**Kick-off: indexing loop for assembly machines**

Small machine builders keep asking us for a belt-driven closed-loop track that carries fixtures from station to station and brings them back. They build one machine at a time and don't want to develop the transport themselves. We expect to make about 20 a year, each to order.

**What it must do**
- Eight carriages, each with a 50 kg payload, move together. Three stations stand 780 mm apart on each long side, and one at the middle of each end.
- Top speed is 0.98 m/s at 2.4 m/s². One index takes at most 1.4 s, every 5 s, for 4,000 hours a year.
- At one end station, a carriage must repeat within 0.1 mm with 200 N pushing along the travel. The other stations are loaded by hand.

**What it must fit**
- It bolts to the customer's machine bed, inside his guards. Everything, moving parts included, stays within 1,850 x 3,100 mm.
- Fixture faces are at most 170 mm above the bed. Nothing hangs more than 200 mm below it.
- Fixtures have four M10 screws on 160 x 100 mm and two 8 mm dowels 166 mm apart.
- Total mass is at most 400 kg, for the customer's hoist.
- Supplies are 400 V three-phase, 24 V DC and air at 6 bar. The servo amplifier and controls are in his cabinet. On his emergency stop the loop must brake under control before power is removed (stop category 1).
- It runs in a dry indoor workshop, without daily greasing.

**Money and means**
Works cost should stay below 20,000 euros. We are a machine shop for guides and drives. Our lathe can't take a disc half a metre across, and 20 units a year won't pay for dies or moulds.

**Design reasoning**

**What the loop has to survive**

1. **Load cases.** I allow 6 kg for each carriage, so eight loaded ones weigh 448 kg. Corners are the hard case. The belt runs on a smaller radius than the rail, so a carriage speeds up as it enters. I estimate 1,320 N along the belt for one carriage at full speed, still to be measured.

**Making eight stations and one belt agree**

2. **One toothed belt pulls all carriages.** Separately driven linear-motor carriages would need a motor track round the whole loop, which the cost aim rules out, and here all carriages move together anyway. An AT20 belt gives 780 / 20 = 39 teeth per station, and 312 teeth (6,240 mm) in all.

3. **Pulleys of 78 teeth.** Belt clamps must drop into pockets, and a multiple of 39 teeth keeps these few. With 39 teeth the pitch radius is 124 mm, and the rail, 151 mm further out, would run 2.2 times as fast as the belt. With 78 it is 248.3 mm, the rail radius is 399.5 mm and the ratio 1.61. Two opposed pockets serve, and an index is half a turn.

4. **Straights of 1,740 and 600 mm.** The outer long-side stations are 780 mm from the middle and the wheels reach 52.5 mm further, so half a straight must exceed 832.5 mm. It is 870. The belt length then fixes the short side.

5. **Belt beside the rail.** Clamps 62 mm tall, stacked under the carriages, would lift the fixture face from 149 to about 211 mm above the bed. The limit is 170.

**Getting round the corners without play**

6. **Four V wheels on fixed centres.** Swivelling bogies add bearings and height. In the curve the carriage shifts 3.0 mm inward. Spacing the inner wheels 90 mm and the outer ones 105 mm makes both pairs ask for that same shift. Eccentric bushes above the outer pair set the preload.

7. **Wheel load.** The belt pulls 151 mm from the rail's centre, so a diagonal pair of wheels sees 1,320 × 151 / 97.5 = 2.0 kN each. A 15 mm stud, 21 mm from bearing middle to plate, bends at about 130 MPa. It is 42CrMo4.

8. **A floating link.** A rigid link would fight the shift and the yaw. The belt clamp's heads therefore slide in two slotted, anodised forks, with 8 mm of inward float for the 3 mm needed. The clamp doesn't pierce the belt: a rib wedges between two teeth, and ridges bite into the back.

9. **Rail joints.** The rail is 100Cr6, hardened along its V edges. Straight and curve are dowelled into the same corner plate, and opposed screws jack the curve's end flush.

**Driving it from under one corner**

10. **Torque.** Two carriages enter corners together at full speed: 2 × 1,320 × 0.248 = 655 N m. With the other moving masses I estimate 790 N m peak and 320 rms. The drive is rated 400 N m, and the amplifier limits it to 1,000.

11. **Right-angle worm gearbox, 60:1.** The servo motor alone is 240 mm long, so an upright in-line drive breaks the 200 mm limit. Lying flat, the drive ends 178 mm below the bed. The pulley needs 37.7 rpm, and 2,400 / 60 gives 40.

12. **Belt tension of 3 kN.** A peak of 790 N m makes a difference of 3.2 kN between spans, so they run at about 1.4 and 4.6 kN and never go slack. Three idlers slide 5 mm either way in slots, and jack screws push them out.

13. **Shafts and bearings.** At the torque limit a span reaches 5 kN, which puts up to 7.1 kN on an idler and 12.5 kN on its upper 6207 bearing, against a static rating of about 15 kN. The drive shaft runs in 6209 bearings, which pass over its 45 mm keyed tail. Keyless locking bushes (1,600 N m) let the drive pulley be phased to the belt.

**Holding one station still**

14. **A wedging roller.** The belt can't hold 0.1 mm, since its clamp has 0.3 mm of play in the forks. A 25 mm bore air cylinder swings a 19 mm roller into a tapered pocket on the carriage. It pushes with 295 N on a 60 mm lever, which gives about 190 N at the roller, 94 mm from the shaft. With flanks at 8°, one flank would only unload at 190 / tan 8° = 1,350 N along the travel. Only this station has a lock, which saves cost.

**A frame without a big machine tool**

15. **Sawn 60 x 60 profile, bolted.** A welded frame 2.6 m long would need machining in one piece. Here aluminium corner plates and milled strips, all 20 mm thick, form the rail's seat. Brace plates with their bolt heads hang 20 mm below the beams, and the gear motor, lock cylinder, valve and connector box hang lower still, so the bed needs openings there. The loop bolts to the bed by the slots in the undersides of the long and end beams; the screws for this aren't in the model yet.

16. **Cables.** The carriages are passive. Motor, valve and sensor cables run under the frame to one connector box near the drive corner, next to the earth stud.

**Making**
- Pulleys: plasma-cut 6061 discs, milled from both sides, since the lathe can't take them.
- Corner, carriage and link plates, forks and lock supports: milled 6061. Flange rings and brace plates: laser-cut.
- Shafts, hubs, wheels and bushes: turned. Wheels and rails: hardened and ground.
- Bought: belt, gear motor, bearings, locking bushes, cylinder, valve, sensors, angle brackets.

**Assembly and service**
1. Bolt up and square the frame; fit the straight rails.
2. Run the carriages on from the open ends, then close the loop with the curves and jack the joints flush.
3. Fit the bearing cartridges, brace plates and gear motor, then the pulleys with their lower flanges.
4. Phase the pockets, tighten the locking bushes and lower the clamped belt into the forks; fit upper flanges and upper forks.
5. Tension the belt and tighten the idlers' housing bolts.
6. Fit lock, sensors and cables; run in.

The belt lifts out upward once it is slack and the upper forks and flanges are off. Oil wells on the carriages are filled from the side.

**Check against the brief**
- Eight carriages at 780 mm: met. 50 kg payload: wheels and drive are sized for it with its centre low over the plate; the corner-entry force and tall loads are to be tested.
- Index time: met by calculation, 1.2 s at 0.98 m/s and 2.4 m/s².
- Duty: at 3 kN of belt tension an idler's upper bearing carries 7.5 kN and lasts (25.5 / 7.5)³ = 39 million turns, at 1.44 million a year. Even with the 4.6 kN peak in both its spans throughout, it carries 11.5 kN and lasts 11 million. Belt, forks, wheels, gearbox and lock: to be tested.
- 0.1 mm under 200 N: to be tested; estimate 0.04 mm.
- Footprint: met, about 1,641 x 2,817 mm with the lock open.
- Height and drop: met, 149 and 178 mm.
- Fixture interface: met, four M10 threads on 160 x 100 mm and two 8 mm dowel holes 166 mm apart.
- Mass: 325 kg by first estimate, 362 kg with the pieces added up. Met on either; weigh the first unit.
- Controlled stop: the ramp takes 0.98 / 2.4 = 0.41 s, and power goes off after 0.5 s. Met, given that setting in the cabinet.
- Hand loading: missed. The belt can crush a loader's hand, so before release every opening for hand loading in the customer's guards needs a gate that stays locked until the loop stands and, while open, keeps the motor's torque safely off. I still have to work out with him where the openings lie, how the gates open and close within the 5 - 1.2 = 3.8 s that the loop stands, and how their switches act on his servo amplifier. The model doesn't have these gates.
- No daily greasing: sealed bearings and oiled felts serve it; the refill interval and the life of the forks' grease are to be tested.
- Supplies: met, with a 400 V three-phase motor, 24 V DC sensors and valve, and the lock's force reckoned at 6 bar.
- Cost: not costed. One drive, one lock, bolted profile and the absence of dies serve it. Before release I must price pieces and hours against the 20,000 euros.

**Weak spots**
- The drive key's flank, with 58.5 mm of its length bearing 3.5 mm high, sees about 170 MPa at 790 N m, against roughly 200 allowed in reversing duty. At 1,000 N m it sees 217, so that limit is for jams only.
- If the mains fail at full speed, the brake alone may give 1,220 N m by estimate, and the key's flank would see about 265 MPa. That and the jam's 217 stay open: before release I must work out how many such peaks the key joint stands, or change to a gearbox with a clamped output.
- No clutch releases in a jam, and at the 1,000 N m limit the belt pulls with 1,000 / 0.248 = 4.0 kN, enough to crush a loader's hand. I accept this only behind the locked gates that hand loading still lacks.
- The hub's wall round the locking bush is only 4.5 mm thick and relies on the pulley's web to back it, so the bush may only be tightened with the hub in its pulley.
- The belt clamp's grip, about 2.5 kN by estimate, needs a pull test.
- The lock uses 24.05 mm of a 25 mm stroke.

design.py (build123d, millimetres) builds the pieces and their assembly, and ends with product, the parts list, where each made piece names the folder of its shop programs. Its other words: bodies: what moves as one, the first standing still; joins: how the copies of a body hold; joints: a tree, each at 0 in the pose drawn; stops: copies that meet at the end of a range; loops: pins that close a linkage; couples: gears, screws, belts and cables; followers: pushed along until they touch; springs: their two ends; cables: drawn only; order: each copy with the way it comes from, and how far; show: about six seconds of the product at work; stands: false if it is held, hung or bolted down; mounted: what a wall, door or bench holds; carries: the load of its use; yearly: how many are made in a year; spec: the ratings, loads, sizes and flows of such a product; drives: what moves each axis; tools: tool points with their payload; unit: two parts of one bought reducer or screw; tolerances: datums, sizes and fits that matter, by piece. Part 1 of 4:

FILE: design.py
"""Belt-driven rectangular track system: eight carriages on a 76 mm V rail, one AT20 belt, four pocketed pulleys, one station lock."""
import math

from build123d import *

# Loop
RAIL_R = 399.5  # centre line of the corners
SHORT, LONG = 600, 1740  # straights, and the distances between the pulleys
CARRIAGES = 8
TOOTH_PITCH, PULLEY_TEETH = 20, 78
PITCH_R = PULLEY_TEETH * TOOTH_PITCH / (2 * math.pi)
WRAP = PULLEY_TEETH * TOOTH_PITCH / 4  # belt on one pulley
BELT_LENGTH = 2 * (SHORT + LONG) + 4 * WRAP
INDEX = BELT_LENGTH / CARRIAGES
PAST_CORNER = INDEX - SHORT / 2 - WRAP  # where the outer carriages of the long sides stand

# Frame
BEAM, BEAM_CORNER, BEAM_WALL = 60, 4, 3
SLOT_W, SLOT_LIP, SLOT_INNER, SLOT_SIDE, SLOT_DEPTH, SLOT_FLOOR = 8.2, 4.5, 20, 8, 13, 10  # slot 8 for standard slot nuts
BEAM_CORE, BEAM_VOID, BEAM_VOID_CUT = 27, 14, 8  # voids
MITRE = 22.5
RAIL_BASE = 50
FRAME_R = RAIL_R + RAIL_BASE / 2  # outer faces, from a pulley's axis
SLOT_R = FRAME_R - BEAM / 2
FLAT = FRAME_R * math.tan(math.radians(MITRE))  # half of a corner beam
PLATE_T, BRACE_T, PLATE_BACK = 20, 8, 112.5
CROSS_IN = 100  # the outer cross beams, inboard of the pulleys
CROSS_LENGTH = SHORT + 2 * (FRAME_R - BEAM)
SIDE_FIXINGS, CORNER_FIXING, CROSS_FIXING, FIXING_SINK = (-90, 100), 45, 150, 10.5  # under rail and pulley
SHORT_STRIP_FIXINGS, LONG_STRIP_FIXINGS = (-140, 140), (-700, -180, 180, 700)
STRIP_RAIL_Y = SLOT_R - RAIL_R
BRACKET, BRACKET_WALL, BRACKET_WEB, BRACKET_HOLE = 40, 6, 3, 22

# Rails
RAIL_W, RAIL_H, V_T, V_APEX, V_ANGLE = 76, 24, 12, 40.5, 35  # 70 degree V edges
V_Z = RAIL_H - V_T / 2
V_SLOPE = math.tan(math.radians(V_ANGLE))
RAIL_TOP = V_APEX - V_T / 2 / V_SLOPE  # half widths of the top face and of the blunt tip
RAIL_TIP = (V_APEX - RAIL_W / 2) * V_SLOPE
RAIL_GAP, RAIL_PITCH, RAIL_SINK_D, RAIL_SINK = 0.1, 180, 19, 11
KEYWAY_W, CURVE_KEYWAY_W, KEYWAY_H = 10.05, 11, 8  # a straight fits its dowels; a curve is jacked 0.5 either way until it is flush with it
CURVE_SCREWS = (4.5, 11.25, 33.75, 56.25, 78.75, 85.5)
CURVE_DOWELS = (1.5, 25.5, 64.5, 88.5)
STRAIGHT_DOWEL = 12  # from the joint, in the same plate as the curve's dowels
DOWEL_D, DOWEL_L, DOWEL_IN, JACKING_Z, JACKING_L = 10, 20, 12.5, 5, 16
PRESS_IN_ALU, PRESS_IN_STEEL, PRESS_IN_ACETAL = 0.02, 0.01, 0.05  # holes for m6 pins are reamed so much under size
DOWEL_HOLE = DOWEL_D - PRESS_IN_ALU

# Belt, AT20 x 32
BELT_W, BELT_Z, BELT_BACK, BELT_LAND, BELT_TOOTH = 32, 35, 1.58, 1.42, 4.8  # back and land from the pitch line
BELT_FLANK = ((7.2, 0), (5.9, 2.9), (3.6, BELT_TOOTH))

# Pulleys
PULLEY_R, PULLEY_T = PITCH_R - BELT_LAND, 33
PULLEY_Z = BELT_Z - PULLEY_T / 2
GROOVE_W, GROOVE_DEPTH, GROOVE_ANGLE, TOOTH_TIP, GROOVE_ROOT = 10.6, 5, 25, 1.5, 3.2  # root radius
POCKET_R, POCKET_FLOOR, POCKET_FLARE = 15, 227.5, 32
DISH_R, DISH_DEPTH = 217, 16
FLANGE_D, FLANGE_BORE, FLANGE_T, FLANGE_SCREW_R, FLANGE_SCREWS, FLANGE_HOLE = 500, 440, 3, 234, 12, 4.8
WEB_SLOT_R, WEB_SLOT_W, WEB_SLOT_ANGLE, WEB_HOLE = 65, 10, 22, 6
HUB_D, HUB_FLANGE, HUB_SINK_D, HUB_SINK, HUB_SCREW_R, HUB_SCREWS = 114, 7, 115, 4, 47.5, 8
HUB_BODY, HUB_L, HUB_PLAY, HUB_BAND, HUB_LIP_PLAY = 84, 28, 0.02, 0.035, 0.06  # the spigot is h7 in the pulley's H7 bore, whose web backs its thin wall against the locking bush
HUB_PIN_R, HUB_PINS = 49.5, 4  # spring pins between the screws carry the torque
SPRING_PIN_D, SPRING_PIN_L, SPRING_PIN_WALL, SPRING_PIN_CHAMFER, SPRING_PIN_SLOT = 5, 20, 1, 1, 0.6  # ISO 8752
HUB_TOP = PULLEY_Z + PULLEY_T - DISH_DEPTH - HUB_SINK + HUB_FLANGE
GRIP_D, GRIP_L, GRIP_PROUD, GRIP_SCREW_R, GRIP_SCREWS = 75, 24, 0.5, 30, 8  # keyless locking bush 45 x 75

# Pulley cartridges
SHAFT_TOP_D, SHAFT_D, BEARING_D, BEARING_W = 45, 35, 72, 17  # bearing 6207
SEAT_OVER, TAIL_UNDER = 0.01, 0.02  # shafts are k6 in the bearings; g6 below them, for the gearbox's H7 bore
SHAFT_COLLAR_D, SHAFT_NECK = 52, 2  # the hub stands on this collar, which sets the pulley's height; an idler's neck clears the bearing's seal
HOUSING_D, HOUSING_NECK, HOUSING_L, HOUSING_LIP, HOUSING_MOUTH = 136, 82, 85, 4, 63
HOUSING_BOLT_R, HOUSING_SLOT, TENSION_TRAVEL = 55, 10.5, 5  # each idler slides either way in slots, on its bolts' shanks; three jack screws pull the belt to 3 kN, which stretches it by 10
HOUSING_OPENING = HOUSING_NECK + 2 * TENSION_TRAVEL + 0.5
HOUSING_FLAT, HOUSING_FLAT_H = 66, 24  # for the jack screw's tip
SPACER_D, OUTER_SPACER_BORE, SPACER_L, SPACER_PLAY, END_PLAY = 43, 64, 41, 0.2, 0.15
HOUSING_GROOVE, HOUSING_CLIP = (75, 2.65), (2.5, 7.8, 6.4, 3, 9.6)  # DIN 472 72 x 2.5: diameter, width; thickness, lug, back, plier hole, gap
SHAFT_GROOVE, SHAFT_CLIP = (33, 1.6), (1.5, 5.6, 3.9, 2.5, 5)  # DIN 471 35 x 1.5
HOUSING_Z = -PLATE_T - BEAM
JOURNAL = 2 * BEARING_W + SPACER_L
SHOULDER_Z = HOUSING_Z + HOUSING_LIP + JOURNAL
IDLER_TAIL, DRIVE_TAIL, BRACE_BORE = 5, 180, 50
JACK, JACK_AT, JACK_SCREWS, JACK_Z, TENSION_SCREW_L = (20, 50, 25), 97, 16, 12, 55

# Driven cartridge
DRIVE_D, DRIVE_BEARING_D, DRIVE_BEARING_W = 45, 85, 19  # bearing 6209, which passes over the keyed tail
DRIVE_TAIL_D = DRIVE_D - TAIL_UNDER
DRIVE_NECK, DRIVE_MOUTH = HOUSING_OPENING - 0.2, 76  # it doesn't slide: its neck centres it in the corner plate
DRIVE_SPACER_D, DRIVE_SPACER_BORE, DRIVE_SPACER_L = 54, 77, JOURNAL - 2 * DRIVE_BEARING_W
DRIVE_GROOVE, DRIVE_CLIP = (88.5, 3.15), (3, 8.6, 7, 3.5, 11)  # DIN 472 85 x 3
HOUSING_PIN_HOLE, HOUSING_PIN_DEPTH = DOWEL_D + 0.05, 13  # it is pinned to the gearbox mount

# Drive
MOUNT_D, GEAR_PILOT, GEAR_BOLT_R, GEAR_SPIGOT = 200, 130, 87.5, 3.5
MOUNT_T, MOUNT_SINK, MOUNT_RECESS, MOUNT_DOWEL_L = 20, 15, 4, 35
MOUNT_PILOT = GEAR_PILOT + 0.3  # wide, so that the gearbox centres on the shaft
GEAR_SCREW_L, WASHER_T = 140, 2
GEAR_H, GEAR_CASE, GEAR_CASE_H, GEAR_CENTRES, GEAR_AXIS, GEAR_FACE, GEAR_RATIO = 150, 160, 120, 90, 66, 112, 60
GEAR_HOLLOW_D, GEAR_WHEEL_D, GEAR_WHEEL_W = 70, 144, 30
DRIVE_KEY_L, DRIVE_KEY_W, DRIVE_KEY_H, DRIVE_KEYSEAT, DRIVE_KEYWAY, DRIVE_KEY_END = 125, 14, 9, 5.5, 3.8, 5  # DIN 6885 A, tight (P9) in shaft and hollow output; the last is from the shaft's end
GRUB_D, GRUB_L, GRUB_AT = 8, 8, 15  # two set screws in the hollow output's end, on the key and square to it: no play under the reversing torque
WORM_D, WORM_FROM, WORM_L = 35, 9, 163
MOTOR, MOTOR_L, MOTOR_PILOT, MOTOR_BOLT_R, MOTOR_FLANGE, MOTOR_SHAFT, MOTOR_SHAFT_L = 130, 240, 110, 72.5, 12, 22, 55
SEAT = GEAR_H + MOUNT_T + BRACE_T + BEAM + PLATE_T  # the rail's seat over the floor; other heights count from it
UNDERSIDE = HOUSING_Z - BRACE_T

# Carriage: x along the rail, y toward the belt
CAR_L, CAR_W, CAR_T, CAR_Z = 190, 185, 30, 39
WHEEL_Y, INNER_WHEELS, OUTER_WHEELS, ECCENTRIC = 61.4, 90, 105, 1
NUT_SINK_D, NUT_SINK = 32, 23
FIXTURE_X, FIXTURE_Y, FIXTURE_PINS, FIXTURE_PIN_D, FIXTURE_PIN_DEPTH = 160, 100, 166, 8, 12
TOP_GROOVE_W, TOP_GROOVE_H = 7, 2
MARK_AT, MARK_D = (-85, 82), 4  # spot at the datum corner
KEY, KEY_L, KEY_Z, KEYSEAT = 6, 40, 50, 3.1  # DIN 6885 key, in the edge grooves of carriage plate and link plate
WHEEL_D, WHEEL_W, WHEEL_PLAY, WHEEL_ROOT = 54, 24, 0.05, 22.5
WHEEL_APEX = WHEEL_Y - V_APEX - WHEEL_PLAY
RACE_BORE, RACE_D, RACE_W, WHEEL_MOUTH = 15, 35, 15.9, 31  # bearing 3202
RACE_SEAT, STUD_D = RACE_D - 0.02, RACE_BORE - 0.02  # N7 for the ring that turns, a slip fit for the one that stands
WHEEL_GROOVE, WHEEL_CLIP = (37, 1.6), (1.5, 5.4, 3.4, 2.5, 6.8)  # DIN 472 35 x 1.5
STUD_THREAD, STUD_PITCH, STUD_THREAD_L, STUD_RELIEF_D, STUD_RELIEF = 14, 1.5, 12, 11.8, 3
STUD_HEAD_D, STUD_HEAD, STUD_SOCKET, STUD_SOCKET_L, STUD_CHIP_ROOM = 21, 3.5, 8, 6, 2
BUSH_NOSE_D, BUSH_NOSE, BUSH_COLLAR, BUSH_D, BUSH_IN, FIT = 21, 5, 24, 20, 6.5, 0.03
BUSH_H = CAR_Z - V_Z - RACE_W / 2
STUD_SHANK = RACE_W + BUSH_H + BUSH_IN
LUBE_SCREWS, LUBE_SINK = (41, 74.5), 20
LUBE_W, LUBE_NOSE, LUBE_FRONT, LUBE_BACK, LUBE_H, LUBE_ROOF = 24, 35, 44, 88, 33, 12
FELT_W, FELT_H, FELT_FRONT, FELT_BACK, FELT_PLAY = 12, 14, 34, 61, 0.4
FELT_TRAVEL = 3.5  # either way: in a curve the rail lies 3 further out under the carriage's middle
FELT_PIN_D, FELT_PIN_Y, FELT_PIN_DROP, FELT_NOTCH = 3, 51, 5, 4
FELT_FLOOR, FELT_RELIEF_D, FELT_RELIEF_IN = FELT_BACK + FELT_TRAVEL + 0.5, 6, 2  # drilled corners let the square felt slide
FELT_WIRE, FELT_SPRING_D, FELT_COILS, FELT_SPRING_FREE, FELT_SPRING_L, FELT_SPRING_BORE = 0.6, 8, 9, 29, 16, 8.5  # 4 N on a straight, 3 and 5 in a curve
WELL_Y, WELL_D, WELL_DEPTH, OIL_HOLE, OIL_HOLE_Z = 82, 6, 24, 4, -4.5  # oil well, filled from the side over the wheels

# Belt link
LINK_L, LINK_T, LINK_TOP, LINK_FILLET, LINK_SCREWS, M6_WASHER = 160, 14, 64, 6, (-64, -45, 45, 64), 1.6
FORK_W, FORK_L, FORK_T, FORK_GAP, FORK_SLOT, FORK_SLOT_L, FORK_CORNER, FORK_ROOT, FORK_SCREWS = 60, 75.5, 9, 44, 25, 41.5, 6, 3.2, 40
FORK_SEAT = FORK_W + 0.1
END_BAR_L, END_BAR_T, END_BAR_SCREWS, STOP_GAP = 48, 8, 36, 0.8
CLAMP_T, CLAMP_JAW, CLAMP_WAIST, CLAMP_HEAD, CLAMP_FILLET = 10, 7.4, 16, 23, 3.2  # the jaw squeezes the belt by 0.4
JAW_LEAD = 1  # chamfer round the jaws, which enter the pockets of the flange rings
CROWN_W, CROWN_R = 24.7, 100  # the heads' flanks, which slide and rock in the greased forks; widest on the belt's pitch line
CLAMP_H, CLAMP_NECK, CLAMP_SCREWS, CLAMP_SCREW_L, CLAMP_MOUTH = FORK_GAP + 2 * FORK_T, 41, 51, 25, BELT_W + 0.6
TOOTH_BAR_T = CLAMP_SCREW_L - CLAMP_T - CLAMP_JAW  # the screws end flush, where the stop screws bear
RIB_TIP, RIB_H, RIB_L, RIB_ANGLE = 5.4, 4.8, BELT_W, 30  # wedged between two teeth and 0.4 into the land
RIDGES, RIDGE_W, RIDGE_H, RIDGE_L = (-5, 0, 5), 1, 0.5, 26  # they bite into the belt's back, and share the 1.3 kN of a corner's entry with the rib
BELT_BACK_Y = RAIL_R - PITCH_R - BELT_BACK
PIVOT_Y = RAIL_R - PITCH_R
LINK_FLOAT = BELT_BACK_Y - CLAMP_T - 5 - (CAR_W / 2 + FORK_L - FORK_SLOT_L)  # until the heads of the M5 clamp screws meet the forks

# Lock cam
CAM_L, CAM_T, CAM_H, CAM_HORN, CAM_HORN_X, CAM_FOOT_X, CAM_ROUND = 132, 17, 17, 28.5, 20, 31, 3.2
CAM_SCREWS, CAM_SINK_D, CAM_SINK = OUTER_WHEELS, 9, 4
CAM_TAPER, CAM_RELIEF = 8, 1.5  # the roller wedges between the pocket's flanks, clear of its bottom
CAM_PINS, CAM_PIN_D, CAM_PIN_L, CAM_PIN_OUT, CAM_PIN_PLAY = 50, 5, 20, 8, 0.02  # two dowels tie the pocket to the fixture's holes
FLAG_X, FLAG_D, FLAG_L, FLAG_DROP = 61, 6, 32, 18

# Station lock
LOCK_OUT, LOCK_Z, LOCK_D, LOCK_L, LOCK_SWING = 111, -PLATE_T - BEAM / 2, 25, 246, 22
SUPPORT_X, SUPPORT_W, SUPPORT_H, SUPPORT_NOSE, SUPPORT_CORNER = 77.5, 37, 50, 25, 13
SUPPORT_REACH = LOCK_OUT - RAIL_BASE / 2
FOOT_W, FOOT_T, FOOT_SCREWS = 72, 14, 54
LOCK_BUSH_D, LOCK_BUSH_L, LOCK_FLANGE_D, LOCK_FLANGE, LOCK_END_PLAY = 32, 8, 43, 6, 0.01
LOCK_BUSH_OVER, LOCK_PLAY = 0.06, 0.16  # the bushes take the thrust and close the needle bearings, which guide the shaft
SUPPORT_BORE = LOCK_BUSH_D - PRESS_IN_ALU
NEEDLE_L, NEEDLE_D, NEEDLES, NEEDLE_WALL = 20, 2.5, 26, 1  # drawn cup HK2520
BARB_D, BARB_RAMP, BARB_L, BARB_ROOM_D, BARB_ROOM = 32.7, 1, 1.4, 33.2, 2  # a barb on each bush snaps into a groove in the support
BARB_ROOM_AT = LOCK_BUSH_L - BARB_L - 0.1
THRUST_BORE, THRUST_D, THRUST_T = LOCK_D + 0.4, 44, 2
HALF_CLAMP, CLAMP_EAR, CLAMP_SCREW_AT, SLIT = 19, 27, 19.5, 2  # slit clamps of arm, crank and collars
COLLAR_T, COLLAR_CORNER, COLLAR_LEAN = 18, 11, 12
LEVER_T, ARM_L, ARM_KNEE, ARM_TIP = 20, 88, 61, 14
ROLLER_D, ROLLER_W = 19, 12
PINCH_SCREW_L = 35
CRANK_T, CRANK_L, CRANK_NOSE, CRANK_END, CRANK_CORNER = 15, 64, 13, 11, 7  # its back is straight; at the foot its front stands CRANK_NOSE before the pin
CRANK_X = -(LEVER_T + CRANK_T) / 2 - 0.5
CYLINDER_E, CYLINDER_BARREL, CYLINDER_CORNER = 39.5, 36, 4  # caps and barrel, both ways
CYLINDER_RECESS, CYLINDER_GLAND, CYLINDER_RECESS_L = 25, 19, 3  # ring-shaped recess round the rod's gland
CYLINDER_SINK_D, CYLINDER_SINK = 8, 3  # counterbores at the front of the fixing holes
SWITCH_GROOVE, SWITCH_T, SWITCH_L, SWITCH_AT = 4.4, 4, 16, 5  # two grooves a side, which run out through the caps
CYLINDER_LEN = 64  # body length
CYLINDER_TG = 26  # fixing holes apart, both ways
CYLINDER_RT = 5  # thread in both ends of the fixing holes
CYLINDER_THRU = 4.2  # fixing hole between the threads, for a long screw one size smaller
CYLINDER_ROD = 10  # rod diameter
CYLINDER_AF = 9  # across the rod's flats
CYLINDER_WH = 6  # rod's shoulder before the body, rod in
CYLINDER_KD = 6  # rod's thread
CYLINDER_DEEP = 12  # depth of the rod's inside thread, 0 if outside
CYLINDER_STUD = 0  # length of the rod's outside thread, 0 if inside
CYLINDER_EE = 5  # air port's thread diameter: M5 or G1/8 (9.73)
CYLINDER_PL = 6  # ports from the body's ends
CYLINDER_SEAT = 9  # centring hole in the rear face, 2 deep
ROD_END_D = 6  # bore in the ball (H7)
ROD_END_TH = 6  # thread
ROD_END_PITCH = 1  # thread pitch
ROD_END_B = 9  # ball width
ROD_END_C = 6.75  # eye width
ROD_END_HEAD = 20  # eye diameter
ROD_END_BALL = 12.7  # ball diameter
ROD_END_H = 36  # ball's centre to the end of the stud
ROD_END_TL = 22  # thread length
ROD_END_OUT = 26  # the ball's centre, before the piston rod
EYE_T, EYE_REACH, EYE_W, EYE_H, EYE_SINK, EYE_PIN, EYE_PLAY = 10, 20, 14, 16, 5.5, 8, 0.05
HANGER_L, HANGER_T, HANGER_EAR, HANGER_BODY, HANGER_SCREWS, HANGER_FILLET = 72, 16, 8, 34, 54, 3.2
HANGER_DROP = HOUSING_Z - LOCK_Z + CRANK_L
CYLINDER_SPAN = ROD_END_OUT + CYLINDER_WH + CYLINDER_LEN + EYE_REACH
ROD_SPACER_BORE, ROD_SPACER_D, ROD_SPACER_L = 6.2, 9, -CRANK_X - CRANK_T / 2 - ROD_END_B / 2
LOCK_STROKE = math.hypot(CYLINDER_SPAN + CRANK_L * math.sin(math.radians(LOCK_SWING)), CRANK_L * (1 - math.cos(math.radians(LOCK_SWING)))) - CYLINDER_SPAN

# Home sensor, valve, connector box, cable clips and earth stud
SENSOR_GAP, SENSOR_L, SENSOR_OUT = 1.2, 50, CAR_W / 2 + CAM_T / 2 - RAIL_BASE / 2
SHELF_T, SHELF_W, SHELF_UP, SHELF_DOWN, SHELF_END, SHELF_SCREWS, SHELF_HOLE = 4, 56, 38, 14, 14, 30, 8.4
VALVE_AT, VALVE_HOLES = (270, 0), ((-8, -9), (8, -9))
BOX_AT, BOX, BOX_HOLES = (120, 210), (120, 80, 45), ((-68, 0), (68, 0))
CABLE_CLIP, BUNDLE_CLIP = (4, 10, 15), (10, 13, 18)  # P-clips: cable, and from its axis to the screw and to the legs' end
CLIP_W, CLIP_T, CLIP_BEND, CLIP_HOLE, CLIP_LEGS, CLIP_WASHER = 10, 1.2, 1, 4.4, 2.6, 0.8
CABLE_CLIPS_AT, BUNDLE_CLIPS_AT = (-95, 100, 300), (((342, -95), 180), ((210, 99), -90))  # along the cross beam; screw and way of the legs
EARTH_AT, EARTH_STUD_L, EARTH_WASHER, EARTH_SPOT_D, EARTH_SPOT = (215, 180), 25, 1.6, 18, 0.3  # the spot face and the thread are bare metal
EARTH_NUT, EARTH_NUT_FLATS, EARTH_FLANGE_D, EARTH_FLANGE_T, EARTH_TEETH, EARTH_TOOTH = 6, 10, 14.2, 1.1, 20, 0.25  # DIN 6923, serrated
CONTACT_BORE, CONTACT_D, CONTACT_T, CONTACT_TEETH, CONTACT_NOTCH = 8.4, 15, 0.8, 10, 2  # DIN 6798 A under the brace screws: they cut the anodising and bond plates and beams
RING_TERMINAL_HOLE = 6.4  # hole in the ring
RING_TERMINAL_B = 12  # ring's outer diameter
RING_TERMINAL_T = 0.8  # ring thickness
RING_TERMINAL_F = 11  # from the stud's axis to the sleeve
RING_TERMINAL_H = 10.5  # sleeve length
RING_TERMINAL_BARREL = 4.0  # barrel's outer diameter; its bore is BARREL - 2 T
RING_TERMINAL_BARRELL = 4.8  # barrel length
RING_TERMINAL_SLEEVE = 4.9  # sleeve diameter before crimping

# Depths of blind threads
FLANGE_THREAD, JACK_THREAD, FIXTURE_THREAD, LINK_THREAD, CAM_THREAD, LUBE_THREAD, LEG_THREAD, FORK_THREAD, ARM_THREAD = 10.5, 14, 20, 18, 17, 12, 12.5, 9.5, 15

# Threads: pitch, clearance hole; cap screws: head, key, counterbore
PITCH = {3: 0.5, 4: 0.7, 5: 0.8, 6: 1, 8: 1.25, 10: 1.5}
CLEAR = {3: 3.4, 4: 4.5, 5: 5.5, 6: 6.6, 8: 9, 10: 11}
HEAD = {3: (5.5, 2.5), 4: (7, 3), 5: (8.5, 4), 6: (10, 5), 8: (13, 6), 10: (16, 8)}
SINK = {5: 9.5, 8: 14, 10: 18}
CSK = 2.24  # ISO 10642 head, in diameters
RUN_OUT = 2.5  # pitches of core hole under a blind thread
LEAD = 0.5  # lead-in chamfers
EDGE_BREAK = 0.3  # on cut edges that a hand meets
UP, DOWN = (Align.CENTER, Align.CENTER, Align.MIN), (Align.CENTER, Align.CENTER, Align.MAX)
FACING = {"+X": (0, 90, 0), "-X": (0, -90, 0), "+Y": (-90, 0, 0), "-Y": (90, 0, 0), "+Z": (0, 0, 0), "-Z": (180, 0, 0)}


def at(x=0, y=0, z=0, facing="+Z"):
    return Location((x, y, z), FACING[facing])


def polar(r, degrees):
    return r * math.cos(math.radians(degrees)), r * math.sin(math.radians(degrees))


def ring_of(r, count, first=0):
    return [polar(r, first + 360 * k / count) for k in range(count)]


def both(points):
    """Points of a corner plate, with their images in its diagonal."""
    return [*points, *[(y, x) for x, y in points]]


def mirrored(half):
    return [*half, *[(-x, y) for x, y in reversed(half)]]


def rail_screws(length):
    count = math.ceil(length / RAIL_PITCH)
    return [(k - (count - 1) / 2) * RAIL_PITCH for k in range(count)]


def bore(d, depth):
    Cylinder(d / 2, depth, align=DOWN, mode=Mode.SUBTRACT)


def tapped(d, depth):
    bore(d, depth)
    bore(d - PITCH[d], depth + RUN_OUT * PITCH[d])


def countersink(d):
    Cone(0, CSK * d / 2, CSK * d / 2, align=DOWN, mode=Mode.SUBTRACT)


def lead_in(d, size=LEAD):
    Cone(d / 2, d / 2 + size, size, align=DOWN, mode=Mode.SUBTRACT)


def break_outline(plate):
    """The outer edges of its top and its underside."""
    faces = plate.faces().sort_by(Axis.Z)
    chamfer([*faces[0].outer_wire().edges(), *faces[-1].outer_wire().edges()], EDGE_BREAK)


def groove_section(width, depth):
    with BuildSketch() as section:
        Polygon(*mirrored([(width / 2, -depth), (width / 2, -EDGE_BREAK), (width / 2 + EDGE_BREAK, 0)]), align=None)
    return section.sketch


def keyseat(place, length, width, depth):
    with BuildSketch(place) as seat:
        SlotOverall(length, width)
    extrude(seat.sketch, amount=-depth, mode=Mode.SUBTRACT)


def half_section(points):
    with BuildSketch(Plane.XZ) as section:
        Polygon(*points, align=None)
    return section.sketch


# ---------------------------------------------------------------- frame
CORNER_OUTLINE = [(-PLATE_BACK, -PLATE_BACK), (FRAME_R, -PLATE_BACK), (FRAME_R, FLAT), (FLAT, FRAME_R), (-PLATE_BACK, FRAME_R)]
RIM_FIXINGS = [*[((SLOT_R, y), 90) for y in SIDE_FIXINGS], *[((x, SLOT_R), 0) for x in SIDE_FIXINGS],
               *[(polar(math.hypot(SLOT_R, CORNER_FIXING), 45 + s * math.degrees(math.atan2(CORNER_FIXING, SLOT_R))), 135) for s in (-1, 1)]]  # place, way of the slot
PLATE_FIXINGS = [p for p, _ in RIM_FIXINGS] + both([(CROSS_FIXING, -CROSS_IN)])
PLATE_RAIL_SCREWS = [polar(RAIL_R, a) for a in CURVE_SCREWS] + both([(RAIL_R, rail_screws(n)[-1] - n / 2) for n in (SHORT, LONG)])
JOINT_DOWELS, PLATE_DOWELS = both([(RAIL_R, -STRAIGHT_DOWEL)]), [polar(RAIL_R, a) for a in CURVE_DOWELS]
JACKING = [*[(a, 1) for a in CURVE_DOWELS], (CURVE_DOWELS[0], -1), (CURVE_DOWELS[-1], -1)]  # angle, and from outside or inside: opposed screws at each joint
HOUSING_BOLTS, HOUSING_PINS = ring_of(HOUSING_BOLT_R, 4, 45), ring_of(HOUSING_BOLT_R, 2)
JACK_HOLES = both([(-JACK_AT, s * JACK_SCREWS) for s in (-1, 1)])
VALVE_SCREWS = [(VALVE_AT[0] + y, VALVE_AT[1] + x) for x, y in VALVE_HOLES]
BOX_SCREWS = [(BOX_AT[0] - y, BOX_AT[1] - x) for x, y in BOX_HOLES]
CLIP_SCREWS = both([(-CROSS_IN, y) for y in CABLE_CLIPS_AT]) + [p for p, _ in BUNDLE_CLIPS_AT]
BRACE_THREADS = ((VALVE_SCREWS, 3), (CLIP_SCREWS, 4), (BOX_SCREWS, 5), ([EARTH_AT], 6))


def beam_section():
    half, void = BEAM / 2, BEAM / 2 - BEAM_WALL
    with BuildSketch() as section:
        RectangleRounded(BEAM, BEAM, BEAM_CORNER)
        RectangleRounded(BEAM_CORE, BEAM_CORE, BEAM_WALL, mode=Mode.SUBTRACT)
        with PolarLocations(0, 4):
            Polygon(*mirrored([(SLOT_FLOOR / 2, half - SLOT_DEPTH), (SLOT_INNER / 2, half - SLOT_SIDE), (SLOT_INNER / 2, half - SLOT_LIP), (SLOT_W / 2, half - SLOT_LIP), (SLOT_W / 2, half + 1)]), align=None, mode=Mode.SUBTRACT)
            near = void - BEAM_VOID
            Polygon((near + BEAM_VOID_CUT, near), (void, near), (void, void - 1), (void - 1, void), (near, void), (near, near + BEAM_VOID_CUT), align=None, mode=Mode.SUBTRACT)
    return section.sketch


def beam(length, mitre):
    """Along x, with its long outer face toward -y."""
    short = length / 2 - BEAM * math.tan(math.radians(mitre))
    with BuildPart() as part:
        extrude(Plane.YZ * beam_section(), amount=length / 2, both=True)
        if mitre:
            for s in (-1, 1):
                split(bisect_by=Plane((s * short, BEAM / 2, 0), z_dir=(-s * math.cos(math.radians(mitre)), -math.sin(math.radians(mitre)), 0)))
    return part.part


def make_long_beam():
    return beam(LONG + 2 * FLAT, MITRE)


def make_end_beam():
    return beam(SHORT + 2 * FLAT, MITRE)


def make_corner_beam():
    return beam(2 * FLAT, MITRE)


def make_cross_beam():
    return beam(CROSS_LENGTH, 0)


def make_corner_plate():
    """Origin on the pulley's axis, in the top face; symmetric about its diagonal, so one piece serves all corners."""
    with BuildPart() as plate:
        with BuildSketch():
            Polygon(*CORNER_OUTLINE, align=None)
        extrude(amount=-PLATE_T)
        break_outline(plate)
        bore(HOUSING_OPENING, PLATE_T)
        with Locations(*PLATE_FIXINGS):
            bore(CLEAR[8], PLATE_T)
            bore(SINK[8], FIXING_SINK)
        with Locations(*PLATE_RAIL_SCREWS, *HOUSING_BOLTS):
            bore(10, PLATE_T)
        with Locations(*JOINT_DOWELS, *PLATE_DOWELS):
            bore(DOWEL_HOLE, PLATE_T)
    return plate.part


def make_brace_plate():
    with BuildPart() as plate:
        with BuildSketch():
            Polygon(*CORNER_OUTLINE, align=None)
            Circle(BRACE_BORE / 2, mode=Mode.SUBTRACT)
            for points, d in ((HOUSING_BOLTS + HOUSING_PINS, CLEAR[10]), (PLATE_FIXINGS + JACK_HOLES, CLEAR[8]), *BRACE_THREADS):
                with Locations(*points):
                    Circle(d / 2, mode=Mode.SUBTRACT)
        extrude(amount=BRACE_T)
        break_outline(plate)
        with Locations(at(facing="-Z")):
            lead_in(BRACE_BORE, EDGE_BREAK)
        with Locations(at(*EARTH_AT, 0, "-Z")):
            bore(EARTH_SPOT_D, EARTH_SPOT)
    return plate.part


def strip_screws(straight):
    return [x for x in rail_screws(straight) if abs(x) < straight / 2 - PLATE_BACK]


def strip(straight, fixings):
    """Packing between a beam and its straight rail. The corner plates butt against its ends, which sets the gaps of the rail joints."""
    with BuildPart() as part:
        Box(straight - 2 * PLATE_BACK, BEAM, PLATE_T, align=DOWN)
        with Locations(*[(x, 0) for x in fixings]):
            bore(CLEAR[8], PLATE_T)
            bore(SINK[8], FIXING_SINK)
        with Locations(*[(x, STRIP_RAIL_Y) for x in strip_screws(straight)]):
            bore(10, PLATE_T)
    return part.part


def make_short_strip():
    return strip(SHORT, SHORT_STRIP_FIXINGS)


def make_long_strip():
    return strip(LONG, LONG_STRIP_FIXINGS)


def rail_section(keyway):
    return mirrored([(keyway / 2, KEYWAY_H), (keyway / 2, 0), (RAIL_BASE / 2 - EDGE_BREAK, 0), (RAIL_BASE / 2, EDGE_BREAK), (RAIL_BASE / 2, RAIL_H - V_T), (RAIL_TOP, RAIL_H - V_T),
                     (RAIL_W / 2, V_Z - RAIL_TIP), (RAIL_W / 2, V_Z + RAIL_TIP), (RAIL_TOP, RAIL_H)])


def straight_rail(length):
    with BuildPart() as rail:
        with BuildSketch(Plane.YZ):
            Polygon(*rail_section(KEYWAY_W), align=None)
        extrude(amount=length / 2 - RAIL_GAP, both=True)
        with Locations(*[(x, 0, RAIL_H) for x in rail_screws(length)]):
            bore(CLEAR[10], RAIL_H)
            bore(RAIL_SINK_D, RAIL_SINK)
            lead_in(RAIL_SINK_D, EDGE_BREAK)
    return rail.part


def make_short_rail():
    return straight_rail(SHORT)


def make_long_rail():
    return straight_rail(LONG)


def jacking_place(angle, side, out):
    return Rot(Z=angle) * at(RAIL_R + side * out, 0, JACKING_Z, "+X" if side > 0 else "-X")


def make_curved_rail():
    with BuildPart() as rail:
        revolve(half_section([(RAIL_R + y, z) for y, z in rail_section(CURVE_KEYWAY_W)]), Axis.Z, 90)
        with Locations(*[(*polar(RAIL_R, a), RAIL_H) for a in CURVE_SCREWS]):
            bore(CLEAR[10], RAIL_H)
            bore(RAIL_SINK_D, RAIL_SINK)
            lead_in(RAIL_SINK_D, EDGE_BREAK)
        with Locations(*[jacking_place(a, side, RAIL_W / 2) for a, side in JACKING]):
            bore(5, RAIL_W / 2)  # jacking screws, which bear on the dowels in the keyway
    return rail.part


# ---------------------------------------------------------------- pulleys
FLANGE_HOLES = ring_of(FLANGE_SCREW_R, FLANGE_SCREWS, 180 / FLANGE_SCREWS)
HUB_HOLES = ring_of(HUB_SCREW_R, HUB_SCREWS, 180 / HUB_SCREWS)
HUB_PIN_HOLES = ring_of(HUB_PIN_R, HUB_PINS)
GRIP_HOLES = ring_of(GRIP_SCREW_R, GRIP_SCREWS)
GEAR_BOLTS = ring_of(GEAR_BOLT_R, 4, 45)


def pocket_sketch():
    """Room for a belt clamp, in the rim on +x."""
    centre, reach = POCKET_FLOOR + POCKET_R, 2 * POCKET_R
    (tx, ty), (dx, dy) = polar(POCKET_R, 90 + POCKET_FLARE / 2), polar(reach, POCKET_FLARE / 2)
    with BuildSketch() as pocket:
        with BuildLine():
            ThreePointArc((centre + tx, ty), (POCKET_FLOOR, 0), (centre + tx, -ty))
            Polyline((centre + tx, -ty), (centre + tx + dx, -ty - dy), (centre + tx + dx, ty + dy), (centre + tx, ty))
        make_face()
    return pocket.sketch


def groove_sketch():
    """One AT20 tooth gap, in the rim on +x."""
    root, reach = PULLEY_R - GROOVE_DEPTH, 2 * GROOVE_DEPTH
    mouth = GROOVE_W / 2 + reach * math.tan(math.radians(GROOVE_ANGLE))
    with BuildSketch() as groove:
        Polygon((root, -GROOVE_W / 2), (root + reach, -mouth), (root + reach, mouth), (root, GROOVE_W / 2), align=None)
        fillet(groove.vertices().group_by(Axis.X)[0], GROOVE_ROOT)
    return groove.sketch


def make_pulley():
    pocket, groove = pocket_sketch(), groove_sketch()
    with BuildPart() as pulley:
        with BuildSketch() as outline:
            Circle(PULLEY_R)
            Circle(HUB_BODY / 2, mode=Mode.SUBTRACT)
            with PolarLocations(0, PULLEY_TEETH, 180 / PULLEY_TEETH):  # those beside a pocket open into it
                add(groove, mode=Mode.SUBTRACT)
            with PolarLocations(0, 2):
                add(pocket, mode=Mode.SUBTRACT)
            fillet([v for v in outline.vertices() if math.hypot(v.X, v.Y) > PULLEY_R - 0.01], TOOTH_TIP)
            for a in (90, 270):
                SlotArc(Edge.make_circle(WEB_SLOT_R, start_angle=a - WEB_SLOT_ANGLE / 2, end_angle=a + WEB_SLOT_ANGLE / 2), WEB_SLOT_W, mode=Mode.SUBTRACT)
            for points, d in ((ring_of(WEB_SLOT_R, 2), WEB_HOLE), (HUB_HOLES, 6), (HUB_PIN_HOLES, SPRING_PIN_D)):
                with Locations(*points):
                    Circle(d / 2, mode=Mode.SUBTRACT)
        extrude(amount=PULLEY_T)
        with Locations((0, 0, PULLEY_T)):
            Cone(DISH_R - DISH_DEPTH, DISH_R, DISH_DEPTH, align=DOWN, mode=Mode.SUBTRACT)
            bore(HUB_SINK_D, DISH_DEPTH + HUB_SINK)
        with Locations((0, 0, PULLEY_T - DISH_DEPTH - HUB_SINK)):
            lead_in(HUB_BODY)  # it also clears the turned corner under the hub's flange
        web = [f for f in pulley.faces().filter_by(Axis.Z) if f.area > math.pi * (DISH_R - DISH_DEPTH) ** 2 / 2]  # the dish's floor and the underside
        chamfer([e for f in web for wire in f.inner_wires() if wire.length > 2 * math.pi * WEB_SLOT_W for e in wire.edges()], EDGE_BREAK)  # slots, bore and the hub's seat
        with Locations(*[at(x, y, z, way) for x, y in FLANGE_HOLES for z, way in ((PULLEY_T, "+Z"), (0, "-Z"))]):
            tapped(4, FLANGE_THREAD)
    return pulley.part


def make_flange_ring():
    pocket = pocket_sketch()
    with BuildPart() as ring:
        with BuildSketch():
            Circle(FLANGE_D / 2)
            Circle(FLANGE_BORE / 2, mode=Mode.SUBTRACT)
            with PolarLocations(0, 2):
                add(pocket, mode=Mode.SUBTRACT)
        extrude(amount=FLANGE_T)
        chamfer(ring.faces().filter_by(Axis.Z).edges(), EDGE_BREAK)
        with Locations(*[(x, y, FLANGE_T) for x, y in FLANGE_HOLES]):
            bore(FLANGE_HOLE, FLANGE_T)
            countersink(4)
    return ring.part


def make_hub():
    """Origin in its top face. The lip under the locking bush centres it on the shaft and stands on its collar."""
    body, lip, seat = (HUB_BODY - HUB_PLAY) / 2, (SHAFT_TOP_D + HUB_LIP_PLAY) / 2, GRIP_PROUD - GRIP_L
    with BuildPart() as hub:
        revolve(half_section([(GRIP_D / 2 + LEAD, 0), (GRIP_D / 2, -LEAD), (GRIP_D / 2, seat), (lip, seat), (lip, LEAD - HUB_L), (lip + LEAD, -HUB_L), (body - LEAD, -HUB_L),
                              (body, LEAD - HUB_L), (body, -HUB_FLANGE), (HUB_D / 2, -HUB_FLANGE), (HUB_D / 2, -LEAD), (HUB_D / 2 - LEAD, 0)]), Axis.Z)
        with Locations(*HUB_HOLES):
            bore(CLEAR[6], HUB_FLANGE)
        with Locations(*HUB_PIN_HOLES):
            bore(SPRING_PIN_D, HUB_FLANGE)
    return hub.part


HOUSING_CLIP_Z = HOUSING_LIP + JOURNAL + END_PLAY


def turned_housing(bearing, mouth, neck, groove):
    seat = bearing / 2
    with BuildPart() as housing:
        revolve(half_section([(mouth / 2, 0), (HOUSING_D / 2 - LEAD, 0), (HOUSING_D / 2, LEAD), (HOUSING_D / 2, BEAM), (neck / 2, BEAM), (neck / 2, HOUSING_L - LEAD),
                              (neck / 2 - LEAD, HOUSING_L), (seat + LEAD, HOUSING_L), (seat, HOUSING_L - LEAD), (seat, HOUSING_LIP), (mouth / 2, HOUSING_LIP)]), Axis.Z)
        with Locations((0, 0, HOUSING_CLIP_Z)):
            Cylinder(groove[0] / 2, groove[1], align=UP, mode=Mode.SUBTRACT)
    return housing.part


def make_cartridge_housing():
    """An idler's: the jack screw pushes it along +x."""
    with BuildPart() as housing:
        add(turned_housing(BEARING_D, HOUSING_MOUTH, HOUSING_NECK, HOUSING_GROOVE))
        with BuildSketch():
            with Locations(*HOUSING_BOLTS):
                SlotCenterToCenter(2 * TENSION_TRAVEL, HOUSING_SLOT)
        extrude(amount=BEAM, mode=Mode.SUBTRACT)
        with Locations((-HOUSING_FLAT, 0)):
            Box(HOUSING_D, HOUSING_D, HOUSING_FLAT_H, align=(Align.MAX, Align.CENTER, Align.MIN), mode=Mode.SUBTRACT)
    return housing.part


def make_drive_housing():
    with BuildPart() as housing:
        add(turned_housing(DRIVE_BEARING_D, DRIVE_MOUTH, DRIVE_NECK, DRIVE_GROOVE))
        with Locations(*[at(x, y, 0, "-Z") for x, y in HOUSING_BOLTS]):
            bore(CLEAR[10], BEAM)
        with Locations(*[at(x, y, 0, "-Z") for x, y in HOUSING_PINS]):
            bore(HOUSING_PIN_HOLE, HOUSING_PIN_DEPTH)
    return housing.part


SHAFT_HEAD, HUB_SEAT = HUB_TOP + GRIP_PROUD - SHOULDER_Z, HUB_TOP - HUB_L - SHOULDER_Z


def pulley_shaft(d, tail, neck=0):
    """Origin at the shoulder on the upper bearing."""
    top, collar, seat, r, end = SHAFT_TOP_D / 2, SHAFT_COLLAR_D / 2, (d + SEAT_OVER) / 2, (d - TAIL_UNDER) / 2, -JOURNAL - tail
    shoulder = [(top, 0), (top, neck)] if neck else []
    with BuildPart() as shaft:
        revolve(half_section([(0, end), (r - 2 * LEAD, end), (r, end + 2 * LEAD), (r, -JOURNAL), (seat, -JOURNAL), (seat, 0), *shoulder, (collar, neck),
                              (collar, HUB_SEAT), (top, HUB_SEAT), (top, SHAFT_HEAD - 2 * LEAD), (top - 2 * LEAD, SHAFT_HEAD), (0, SHAFT_HEAD)]), Axis.Z)
    return shaft.part


def make_idler_shaft():
    with BuildPart() as shaft:
        add(pulley_shaft(SHAFT_D, IDLER_TAIL, SHAFT_NECK))
        add(Pos(Z=-JOURNAL - SHAFT_GROOVE[1]) * sleeve(SHAFT_GROOVE[0], SHAFT_TOP_D, SHAFT_GROOVE[1]), mode=Mode.SUBTRACT)
    return shaft.part


DRIVE_KEY_AT = at(DRIVE_TAIL_D / 2, 0, DRIVE_KEY_END + DRIVE_KEY_L / 2 - JOURNAL - DRIVE_TAIL, "+X")


def make_drive_shaft():
    """Its tail carries the reversing torque, and so has no circlip groove."""
    with BuildPart() as shaft:
        add(pulley_shaft(DRIVE_D, DRIVE_TAIL))
        keyseat(DRIVE_KEY_AT, DRIVE_KEY_L, DRIVE_KEY_W, DRIVE_KEYSEAT)
    return shaft.part


def sleeve(inner, outer, length):
    with BuildPart() as part:
        Cylinder(outer / 2, length, align=UP)
        Cylinder(inner / 2, length, align=UP, mode=Mode.SUBTRACT)
    return part.part


def make_inner_spacer():
    return sleeve(SHAFT_D + SPACER_PLAY, SPACER_D, SPACER_L)


def make_outer_spacer():
    return sleeve(OUTER_SPACER_BORE, BEARING_D - SPACER_PLAY, SPACER_L)


def make_drive_inner_spacer():
    return sleeve(DRIVE_D + SPACER_PLAY, DRIVE_SPACER_D, DRIVE_SPACER_L)


def make_drive_outer_spacer():
    return sleeve(DRIVE_SPACER_BORE, DRIVE_BEARING_D - SPACER_PLAY, DRIVE_SPACER_L)


def make_jack_block():
    with BuildPart() as block:
        Box(*JACK, align=UP)
        with Locations(at(JACK[0] / 2, 0, JACK_Z, "+X")):
            bore(8, JACK[0])
        with Locations(*[at(0, s * JACK_SCREWS, 0, "-Z") for s in (-1, 1)]):
            tapped(8, JACK_THREAD)
    return block.part


def make_gearbox_mount():
    with BuildPart() as mount:
        Cylinder(MOUNT_D / 2, MOUNT_T, align=DOWN)
        break_outline(mount)
        with Locations(at(0, 0, -MOUNT_T, "-Z")):
            bore(BRACE_BORE, MOUNT_T)
            bore(MOUNT_PILOT, MOUNT_RECESS)
            lead_in(MOUNT_PILOT)
            with Locations(*HOUSING_BOLTS):
                bore(CLEAR[10], MOUNT_T)
                bore(SINK[10], MOUNT_SINK)
            with Locations(*HOUSING_PINS):
                bore(DOWEL_HOLE, MOUNT_T)
            with Locations(*GEAR_BOLTS):
                bore(10, MOUNT_T)
    return mount.part


# ---------------------------------------------------------------- carriage
WHEELS = [(-INNER_WHEELS / 2, WHEEL_Y), (INNER_WHEELS / 2, WHEEL_Y), (-OUTER_WHEELS / 2, -WHEEL_Y), (OUTER_WHEELS / 2, -WHEEL_Y)]
BUSH_HOLES = [(x + math.copysign(ECCENTRIC, x) * (y < 0), y) for x, y in WHEELS]
FIXTURE_HOLES = [(sx * FIXTURE_X / 2, sy * FIXTURE_Y / 2) for sx in (-1, 1) for sy in (-1, 1)]
LUBE_HOLES = [(0, s * y) for s in (1, -1) for y in LUBE_SCREWS]
FORK_HOLES = [(s * FORK_SCREWS / 2, LINK_T / 2 + 1) for s in (-1, 1)]


def make_carriage_plate():
    """Origin in the middle of its underside."""
    key_z = KEY_Z - CAR_Z
    with BuildPart() as plate:
        Box(CAR_L, CAR_W, CAR_T, align=UP)
        chamfer(plate.edges().filter_by(Axis.Z), LEAD)
        break_outline(plate)
        extrude(Plane.YZ * Pos(0, CAR_T) * groove_section(TOP_GROOVE_W, TOP_GROOVE_H), amount=CAR_L / 2, both=True, mode=Mode.SUBTRACT)
        for s in (-1, 1):
            extrude(Plane.YZ * Pos(s * CAR_W / 2, key_z) * Rot(Z=-s * 90) * groove_section(KEY, KEY / 2), amount=CAR_L / 2, both=True, mode=Mode.SUBTRACT)
        with Locations((0, 0, CAR_T)):
            with Locations(*BUSH_HOLES):
                bore(BUSH_D, CAR_T)
                bore(NUT_SINK_D, NUT_SINK)
                lead_in(NUT_SINK_D, EDGE_BREAK)
            with Locations(*FIXTURE_HOLES):
                tapped(10, FIXTURE_THREAD)
                lead_in(10)
            with Locations((-FIXTURE_PINS / 2, 0), (FIXTURE_PINS / 2, 0)):
                bore(FIXTURE_PIN_D, FIXTURE_PIN_DEPTH)
            with Locations(*LUBE_HOLES):
                bore(CLEAR[4], CAR_T)
                bore(SINK[5], LUBE_SINK)
            with Locations(MARK_AT):
                Cone(0, MARK_D / 2, MARK_D / 2, align=DOWN, mode=Mode.SUBTRACT)
        with Locations(*[at(x, CAR_W / 2, key_z, "+Y") for x in LINK_SCREWS]):
            tapped(6, LINK_THREAD)
        with Locations(*[at(s * CAM_SCREWS / 2, -CAR_W / 2, key_z, "-Y") for s in (-1, 1)]):
            tapped(5, CAM_THREAD)
        with Locations(*[at(s * CAM_PINS / 2, -CAR_W / 2, key_z, "-Y") for s in (-1, 1)]):
            bore(CAM_PIN_D - PRESS_IN_ALU, CAM_PIN_L - CAM_PIN_OUT + 1)
    return plate.part


def make_v_wheel():
    r, half, race = WHEEL_D / 2, WHEEL_W / 2, RACE_W / 2
    mouth, root = (r - WHEEL_APEX) * V_SLOPE, (WHEEL_ROOT - WHEEL_APEX) * V_SLOPE
    with BuildPart() as wheel:
        revolve(half_section([(WHEEL_MOUTH / 2, -half), (r - LEAD, -half), (r, LEAD - half), (r, -mouth), (WHEEL_ROOT, -root), (WHEEL_ROOT, root), (r, mouth), (r, half - LEAD), (r - LEAD, half),
                              (RACE_SEAT / 2 + LEAD, half), (RACE_SEAT / 2, half - LEAD), (RACE_SEAT / 2, -race), (WHEEL_MOUTH / 2, -race)]), Axis.Z)
        with Locations((0, 0, race)):
            Cylinder(WHEEL_GROOVE[0] / 2, WHEEL_GROOVE[1], align=UP, mode=Mode.SUBTRACT)
    return wheel.part

def make_wheel_stud():
    """Origin on the head's shoulder, under the bearing. Thread M14 x 1.5."""
    r, thread, top = STUD_D / 2, STUD_THREAD / 2, STUD_SHANK + STUD_THREAD_L
    with BuildPart() as stud:
        revolve(half_section([(0, -STUD_HEAD), (STUD_HEAD_D / 2, -STUD_HEAD), (STUD_HEAD_D / 2, 0), (r, 0), (r, STUD_SHANK - LEAD), (r - LEAD, STUD_SHANK), (STUD_RELIEF_D / 2, STUD_SHANK),
                              (STUD_RELIEF_D / 2, STUD_SHANK + STUD_RELIEF), (thread, STUD_SHANK + STUD_RELIEF), (thread, top - 2 * LEAD), (thread - 2 * LEAD, top), (0, top)]), Axis.Z)
        with BuildSketch(Plane.XY.offset(-STUD_HEAD)):
            RegularPolygon(STUD_SOCKET / 2, 6, major_radius=False)
        extrude(amount=STUD_SOCKET_L, mode=Mode.SUBTRACT)
        with Locations(at(0, 0, -STUD_HEAD, "-Z")):
            bore(STUD_SOCKET, STUD_SOCKET_L + STUD_CHIP_ROOM)
    return stud.part


def wheel_bush(offset):
    """Origin on the face under the carriage plate. The eccentric one has a hexagon for setting the preload."""
    r = (BUSH_D - FIT) / 2
    with BuildPart() as bush:
        revolve(half_section([(0, -BUSH_H), (BUSH_NOSE_D / 2, -BUSH_H), (BUSH_NOSE_D / 2, 0), (r, 0), (r, BUSH_IN - LEAD), (r - LEAD, BUSH_IN), (0, BUSH_IN)]), Axis.Z)
        with BuildSketch():
            if offset:
                RegularPolygon(BUSH_COLLAR / 2, 6, major_radius=False)
            else:
                Circle(BUSH_COLLAR / 2)
        extrude(amount=BUSH_NOSE - BUSH_H)
        with Locations((offset, 0, BUSH_IN)):
            bore(RACE_BORE + FIT, BUSH_H + BUSH_IN)
    return bush.part


def make_concentric_bush():
    return wheel_bush(0)


def make_eccentric_bush():
    return wheel_bush(ECCENTRIC)


FELT_Z = V_Z - CAR_Z


def make_lubricator_body():
    """Origin over the rail's centre line, in the face under the carriage plate, which closes the oil well."""
    wide, high = FELT_W + FELT_PLAY, FELT_H + FELT_PLAY
    with BuildPart() as body:
        with BuildSketch(Plane.YZ):
            Polygon((LUBE_NOSE, 0), (LUBE_NOSE, -LUBE_ROOF), (LUBE_FRONT, -LUBE_ROOF), (LUBE_FRONT, -LUBE_H), (LUBE_BACK, -LUBE_H), (LUBE_BACK, 0), align=None)
        extrude(amount=LUBE_W / 2, both=True)
        with BuildSketch(Plane.XZ.offset(-FELT_FLOOR)):
            with Locations((0, FELT_Z)):
                Rectangle(wide, high)
                with GridLocations(wide - 2 * FELT_RELIEF_IN, high - 2 * FELT_RELIEF_IN, 2, 2):
                    Circle(FELT_RELIEF_D / 2)
        extrude(amount=FELT_FLOOR - LUBE_FRONT, mode=Mode.SUBTRACT)
        with Locations(at(0, FELT_BACK, FELT_Z, "-Y")):
            bore(FELT_SPRING_BORE, FELT_SPRING_L)
            bore(OIL_HOLE, WELL_Y - FELT_BACK)
        with Locations((0, WELL_Y)):
            bore(WELL_D, WELL_DEPTH)
        with Locations(at(LUBE_W / 2, WELL_Y, OIL_HOLE_Z, "+X")):
            bore(OIL_HOLE, LUBE_W / 2)
        with Locations(at(LUBE_W / 2, FELT_PIN_Y, FELT_Z - FELT_PIN_DROP, "+X")):
            bore(FELT_PIN_D - PRESS_IN_ACETAL, LUBE_W)
        with Locations((0, LUBE_SCREWS[0])):
            bore(4, LUBE_ROOF)
        with Locations((0, LUBE_SCREWS[1])):
            tapped(4, LUBE_THREAD)
    return body.part


def make_felt_wiper():
    """Lies flat: x away from the rail's centre line. The ends of the notch in its lower edge stop it on the cross pin."""
    mouth = (V_APEX - FELT_FRONT) * V_SLOPE
    with BuildPart() as felt:
        with BuildSketch():
            Polygon((FELT_FRONT, -FELT_H / 2), (FELT_BACK, -FELT_H / 2), (FELT_BACK, FELT_H / 2), (FELT_FRONT, FELT_H / 2), (FELT_FRONT, mouth), (V_APEX, 0), (FELT_FRONT, -mouth), align=None)
            with Locations((FELT_PIN_Y, -FELT_H / 2)):
                Rectangle(2 * FELT_TRAVEL + FELT_PIN_D, 2 * FELT_NOTCH, mode=Mode.SUBTRACT)
        extrude(amount=FELT_W)
    return felt.part


def make_felt_spring():
    return sleeve(FELT_SPRING_D - 2 * FELT_WIRE, FELT_SPRING_D, FELT_SPRING_L)


def make_link_plate():
    """Origin on the face against the carriage, at the belt's middle height."""
    low, top, leg = CAR_Z - BELT_Z, LINK_TOP - BELT_Z, FORK_W / 2
    with BuildPart() as plate:
        with BuildSketch(Plane.XZ) as outline:
            Polygon(*mirrored([(leg, -FORK_GAP / 2), (leg, low), (LINK_L / 2, low), (LINK_L / 2, top)]), align=None)
            fillet([v for v in outline.vertices() if abs(abs(v.X) - leg) + abs(v.Y - low) < 0.01], LINK_FILLET)
        extrude(amount=-LINK_T)
        with Locations((0, LINK_T / 2, FORK_GAP / 2)):
            Box(FORK_SEAT, LINK_T, FORK_T, align=UP, mode=Mode.SUBTRACT)  # seat of the upper fork
        keyseat(at(0, 0, KEY_Z - BELT_Z, "-Y"), KEY_L, KEY, KEYSEAT)
        with Locations(*[at(x, LINK_T, KEY_Z - BELT_Z, "+Y") for x in LINK_SCREWS]):
            bore(CLEAR[6], LINK_T)
        with Locations(*[at(x, y, z, way) for x, y in FORK_HOLES for z, way in ((FORK_GAP / 2, "+Z"), (-FORK_GAP / 2, "-Z"))]):
            tapped(5, LEG_THREAD)
    return plate.part


def make_link_fork():
    """Origin at the carriage's edge, in the face toward the belt."""
    root = FORK_L - FORK_SLOT_L
    with BuildPart() as fork:
        with BuildSketch() as outline:
            Polygon(*mirrored([(FORK_W / 2, 0), (FORK_W / 2, FORK_L - FORK_CORNER), (FORK_W / 2 - FORK_CORNER, FORK_L), (FORK_SLOT / 2, FORK_L), (FORK_SLOT / 2, root)]), align=None)
            fillet([v for v in outline.vertices() if abs(v.Y - root) < 0.01], FORK_ROOT)
        extrude(amount=FORK_T)
        with Locations(*[(x, y, FORK_T) for x, y in FORK_HOLES]):
            bore(CLEAR[5], FORK_T)
            countersink(5)
        with Locations(*[at(s * END_BAR_SCREWS / 2, FORK_L, FORK_T / 2, "+Y") for s in (-1, 1)]):
            tapped(4, FORK_THREAD)
    return fork.part


def make_fork_end_bar():
    with BuildPart() as bar:
        Box(END_BAR_L, FORK_T, END_BAR_T, align=UP)
        with Locations((0, 0, END_BAR_T)):
            bore(4, END_BAR_T)
            with Locations((-END_BAR_SCREWS / 2, 0), (END_BAR_SCREWS / 2, 0)):
                bore(CLEAR[4], END_BAR_T)
    return bar.part


def clamp_outline(head):
    with BuildSketch() as outline:
        Polygon(*[(sx * x, sx * sy * y) for sx in (1, -1) for sy, part in ((-1, 1), (1, -1)) for x, y in [(head / 2, CLAMP_H / 2), (head / 2, CLAMP_NECK / 2), (CLAMP_WAIST / 2, CLAMP_NECK / 2)][::part]], align=None)
        fillet([v for v in outline.vertices() if abs(abs(v.X) - CLAMP_WAIST / 2) < 0.01], CLAMP_FILLET)
    return outline.sketch


def crown_sketch():
    """A head of the clamp bar, seen along y."""
    with BuildSketch() as crown:
        with Locations((0, -CLAMP_T)):
            Rectangle(2 * CROWN_W, CLAMP_T + CLAMP_JAW, align=(Align.CENTER, Align.MIN))
        for s in (-1, 1):
            with Locations((s * (CROWN_R - CROWN_W / 2), BELT_BACK)):
                Circle(CROWN_R, mode=Mode.INTERSECT)
    return crown.sketch


def make_clamp_bar():
    """Lies on the belt's back (z = 0), with y across the belt. Its crowned heads ride in the forks."""
    with BuildPart() as bar:
        extrude(Pos(Z=-CLAMP_T) * clamp_outline(CROWN_W + 2 * LEAD), amount=CLAMP_T + CLAMP_JAW)
        chamfer(bar.faces().sort_by(Axis.Z)[-1].edges(), JAW_LEAD)
        extrude(Plane.XZ * crown_sketch(), amount=CLAMP_H / 2, both=True, mode=Mode.INTERSECT)
        Box(CROWN_W, CLAMP_MOUTH, CLAMP_JAW, align=UP, mode=Mode.SUBTRACT)
        with Locations(*[(x, 0) for x in RIDGES]):
            Box(RIDGE_W, RIDGE_L, RIDGE_H, align=UP)
        with Locations(*[(0, s * CLAMP_SCREWS / 2, CLAMP_JAW) for s in (-1, 1)]):
            bore(CLEAR[5], CLAMP_T + CLAMP_JAW)
    return bar.part


def make_tooth_bar():
    """Lies on the belt's teeth (z = 0); its rib stands in the gap between two of them."""
    with BuildPart() as bar:
        extrude(clamp_outline(CLAMP_HEAD), amount=-TOOTH_BAR_T)
        with BuildSketch(Plane.XZ):
            Polygon(*mirrored([(RIB_TIP / 2 + RIB_H * math.tan(math.radians(RIB_ANGLE)), 0), (RIB_TIP / 2, RIB_H)]), align=None)
        extrude(amount=RIB_L / 2, both=True)
        with Locations(*[(0, s * CLAMP_SCREWS / 2) for s in (-1, 1)]):
            bore(5, TOOTH_BAR_T)
    return bar.part


CAM_POCKET_Y = LOCK_OUT - CAR_W / 2 - CAM_RELIEF  # centre and radius of the pocket's bottom
CAM_POCKET_R = ROLLER_D / 2 - CAM_RELIEF * math.sin(math.radians(CAM_TAPER))
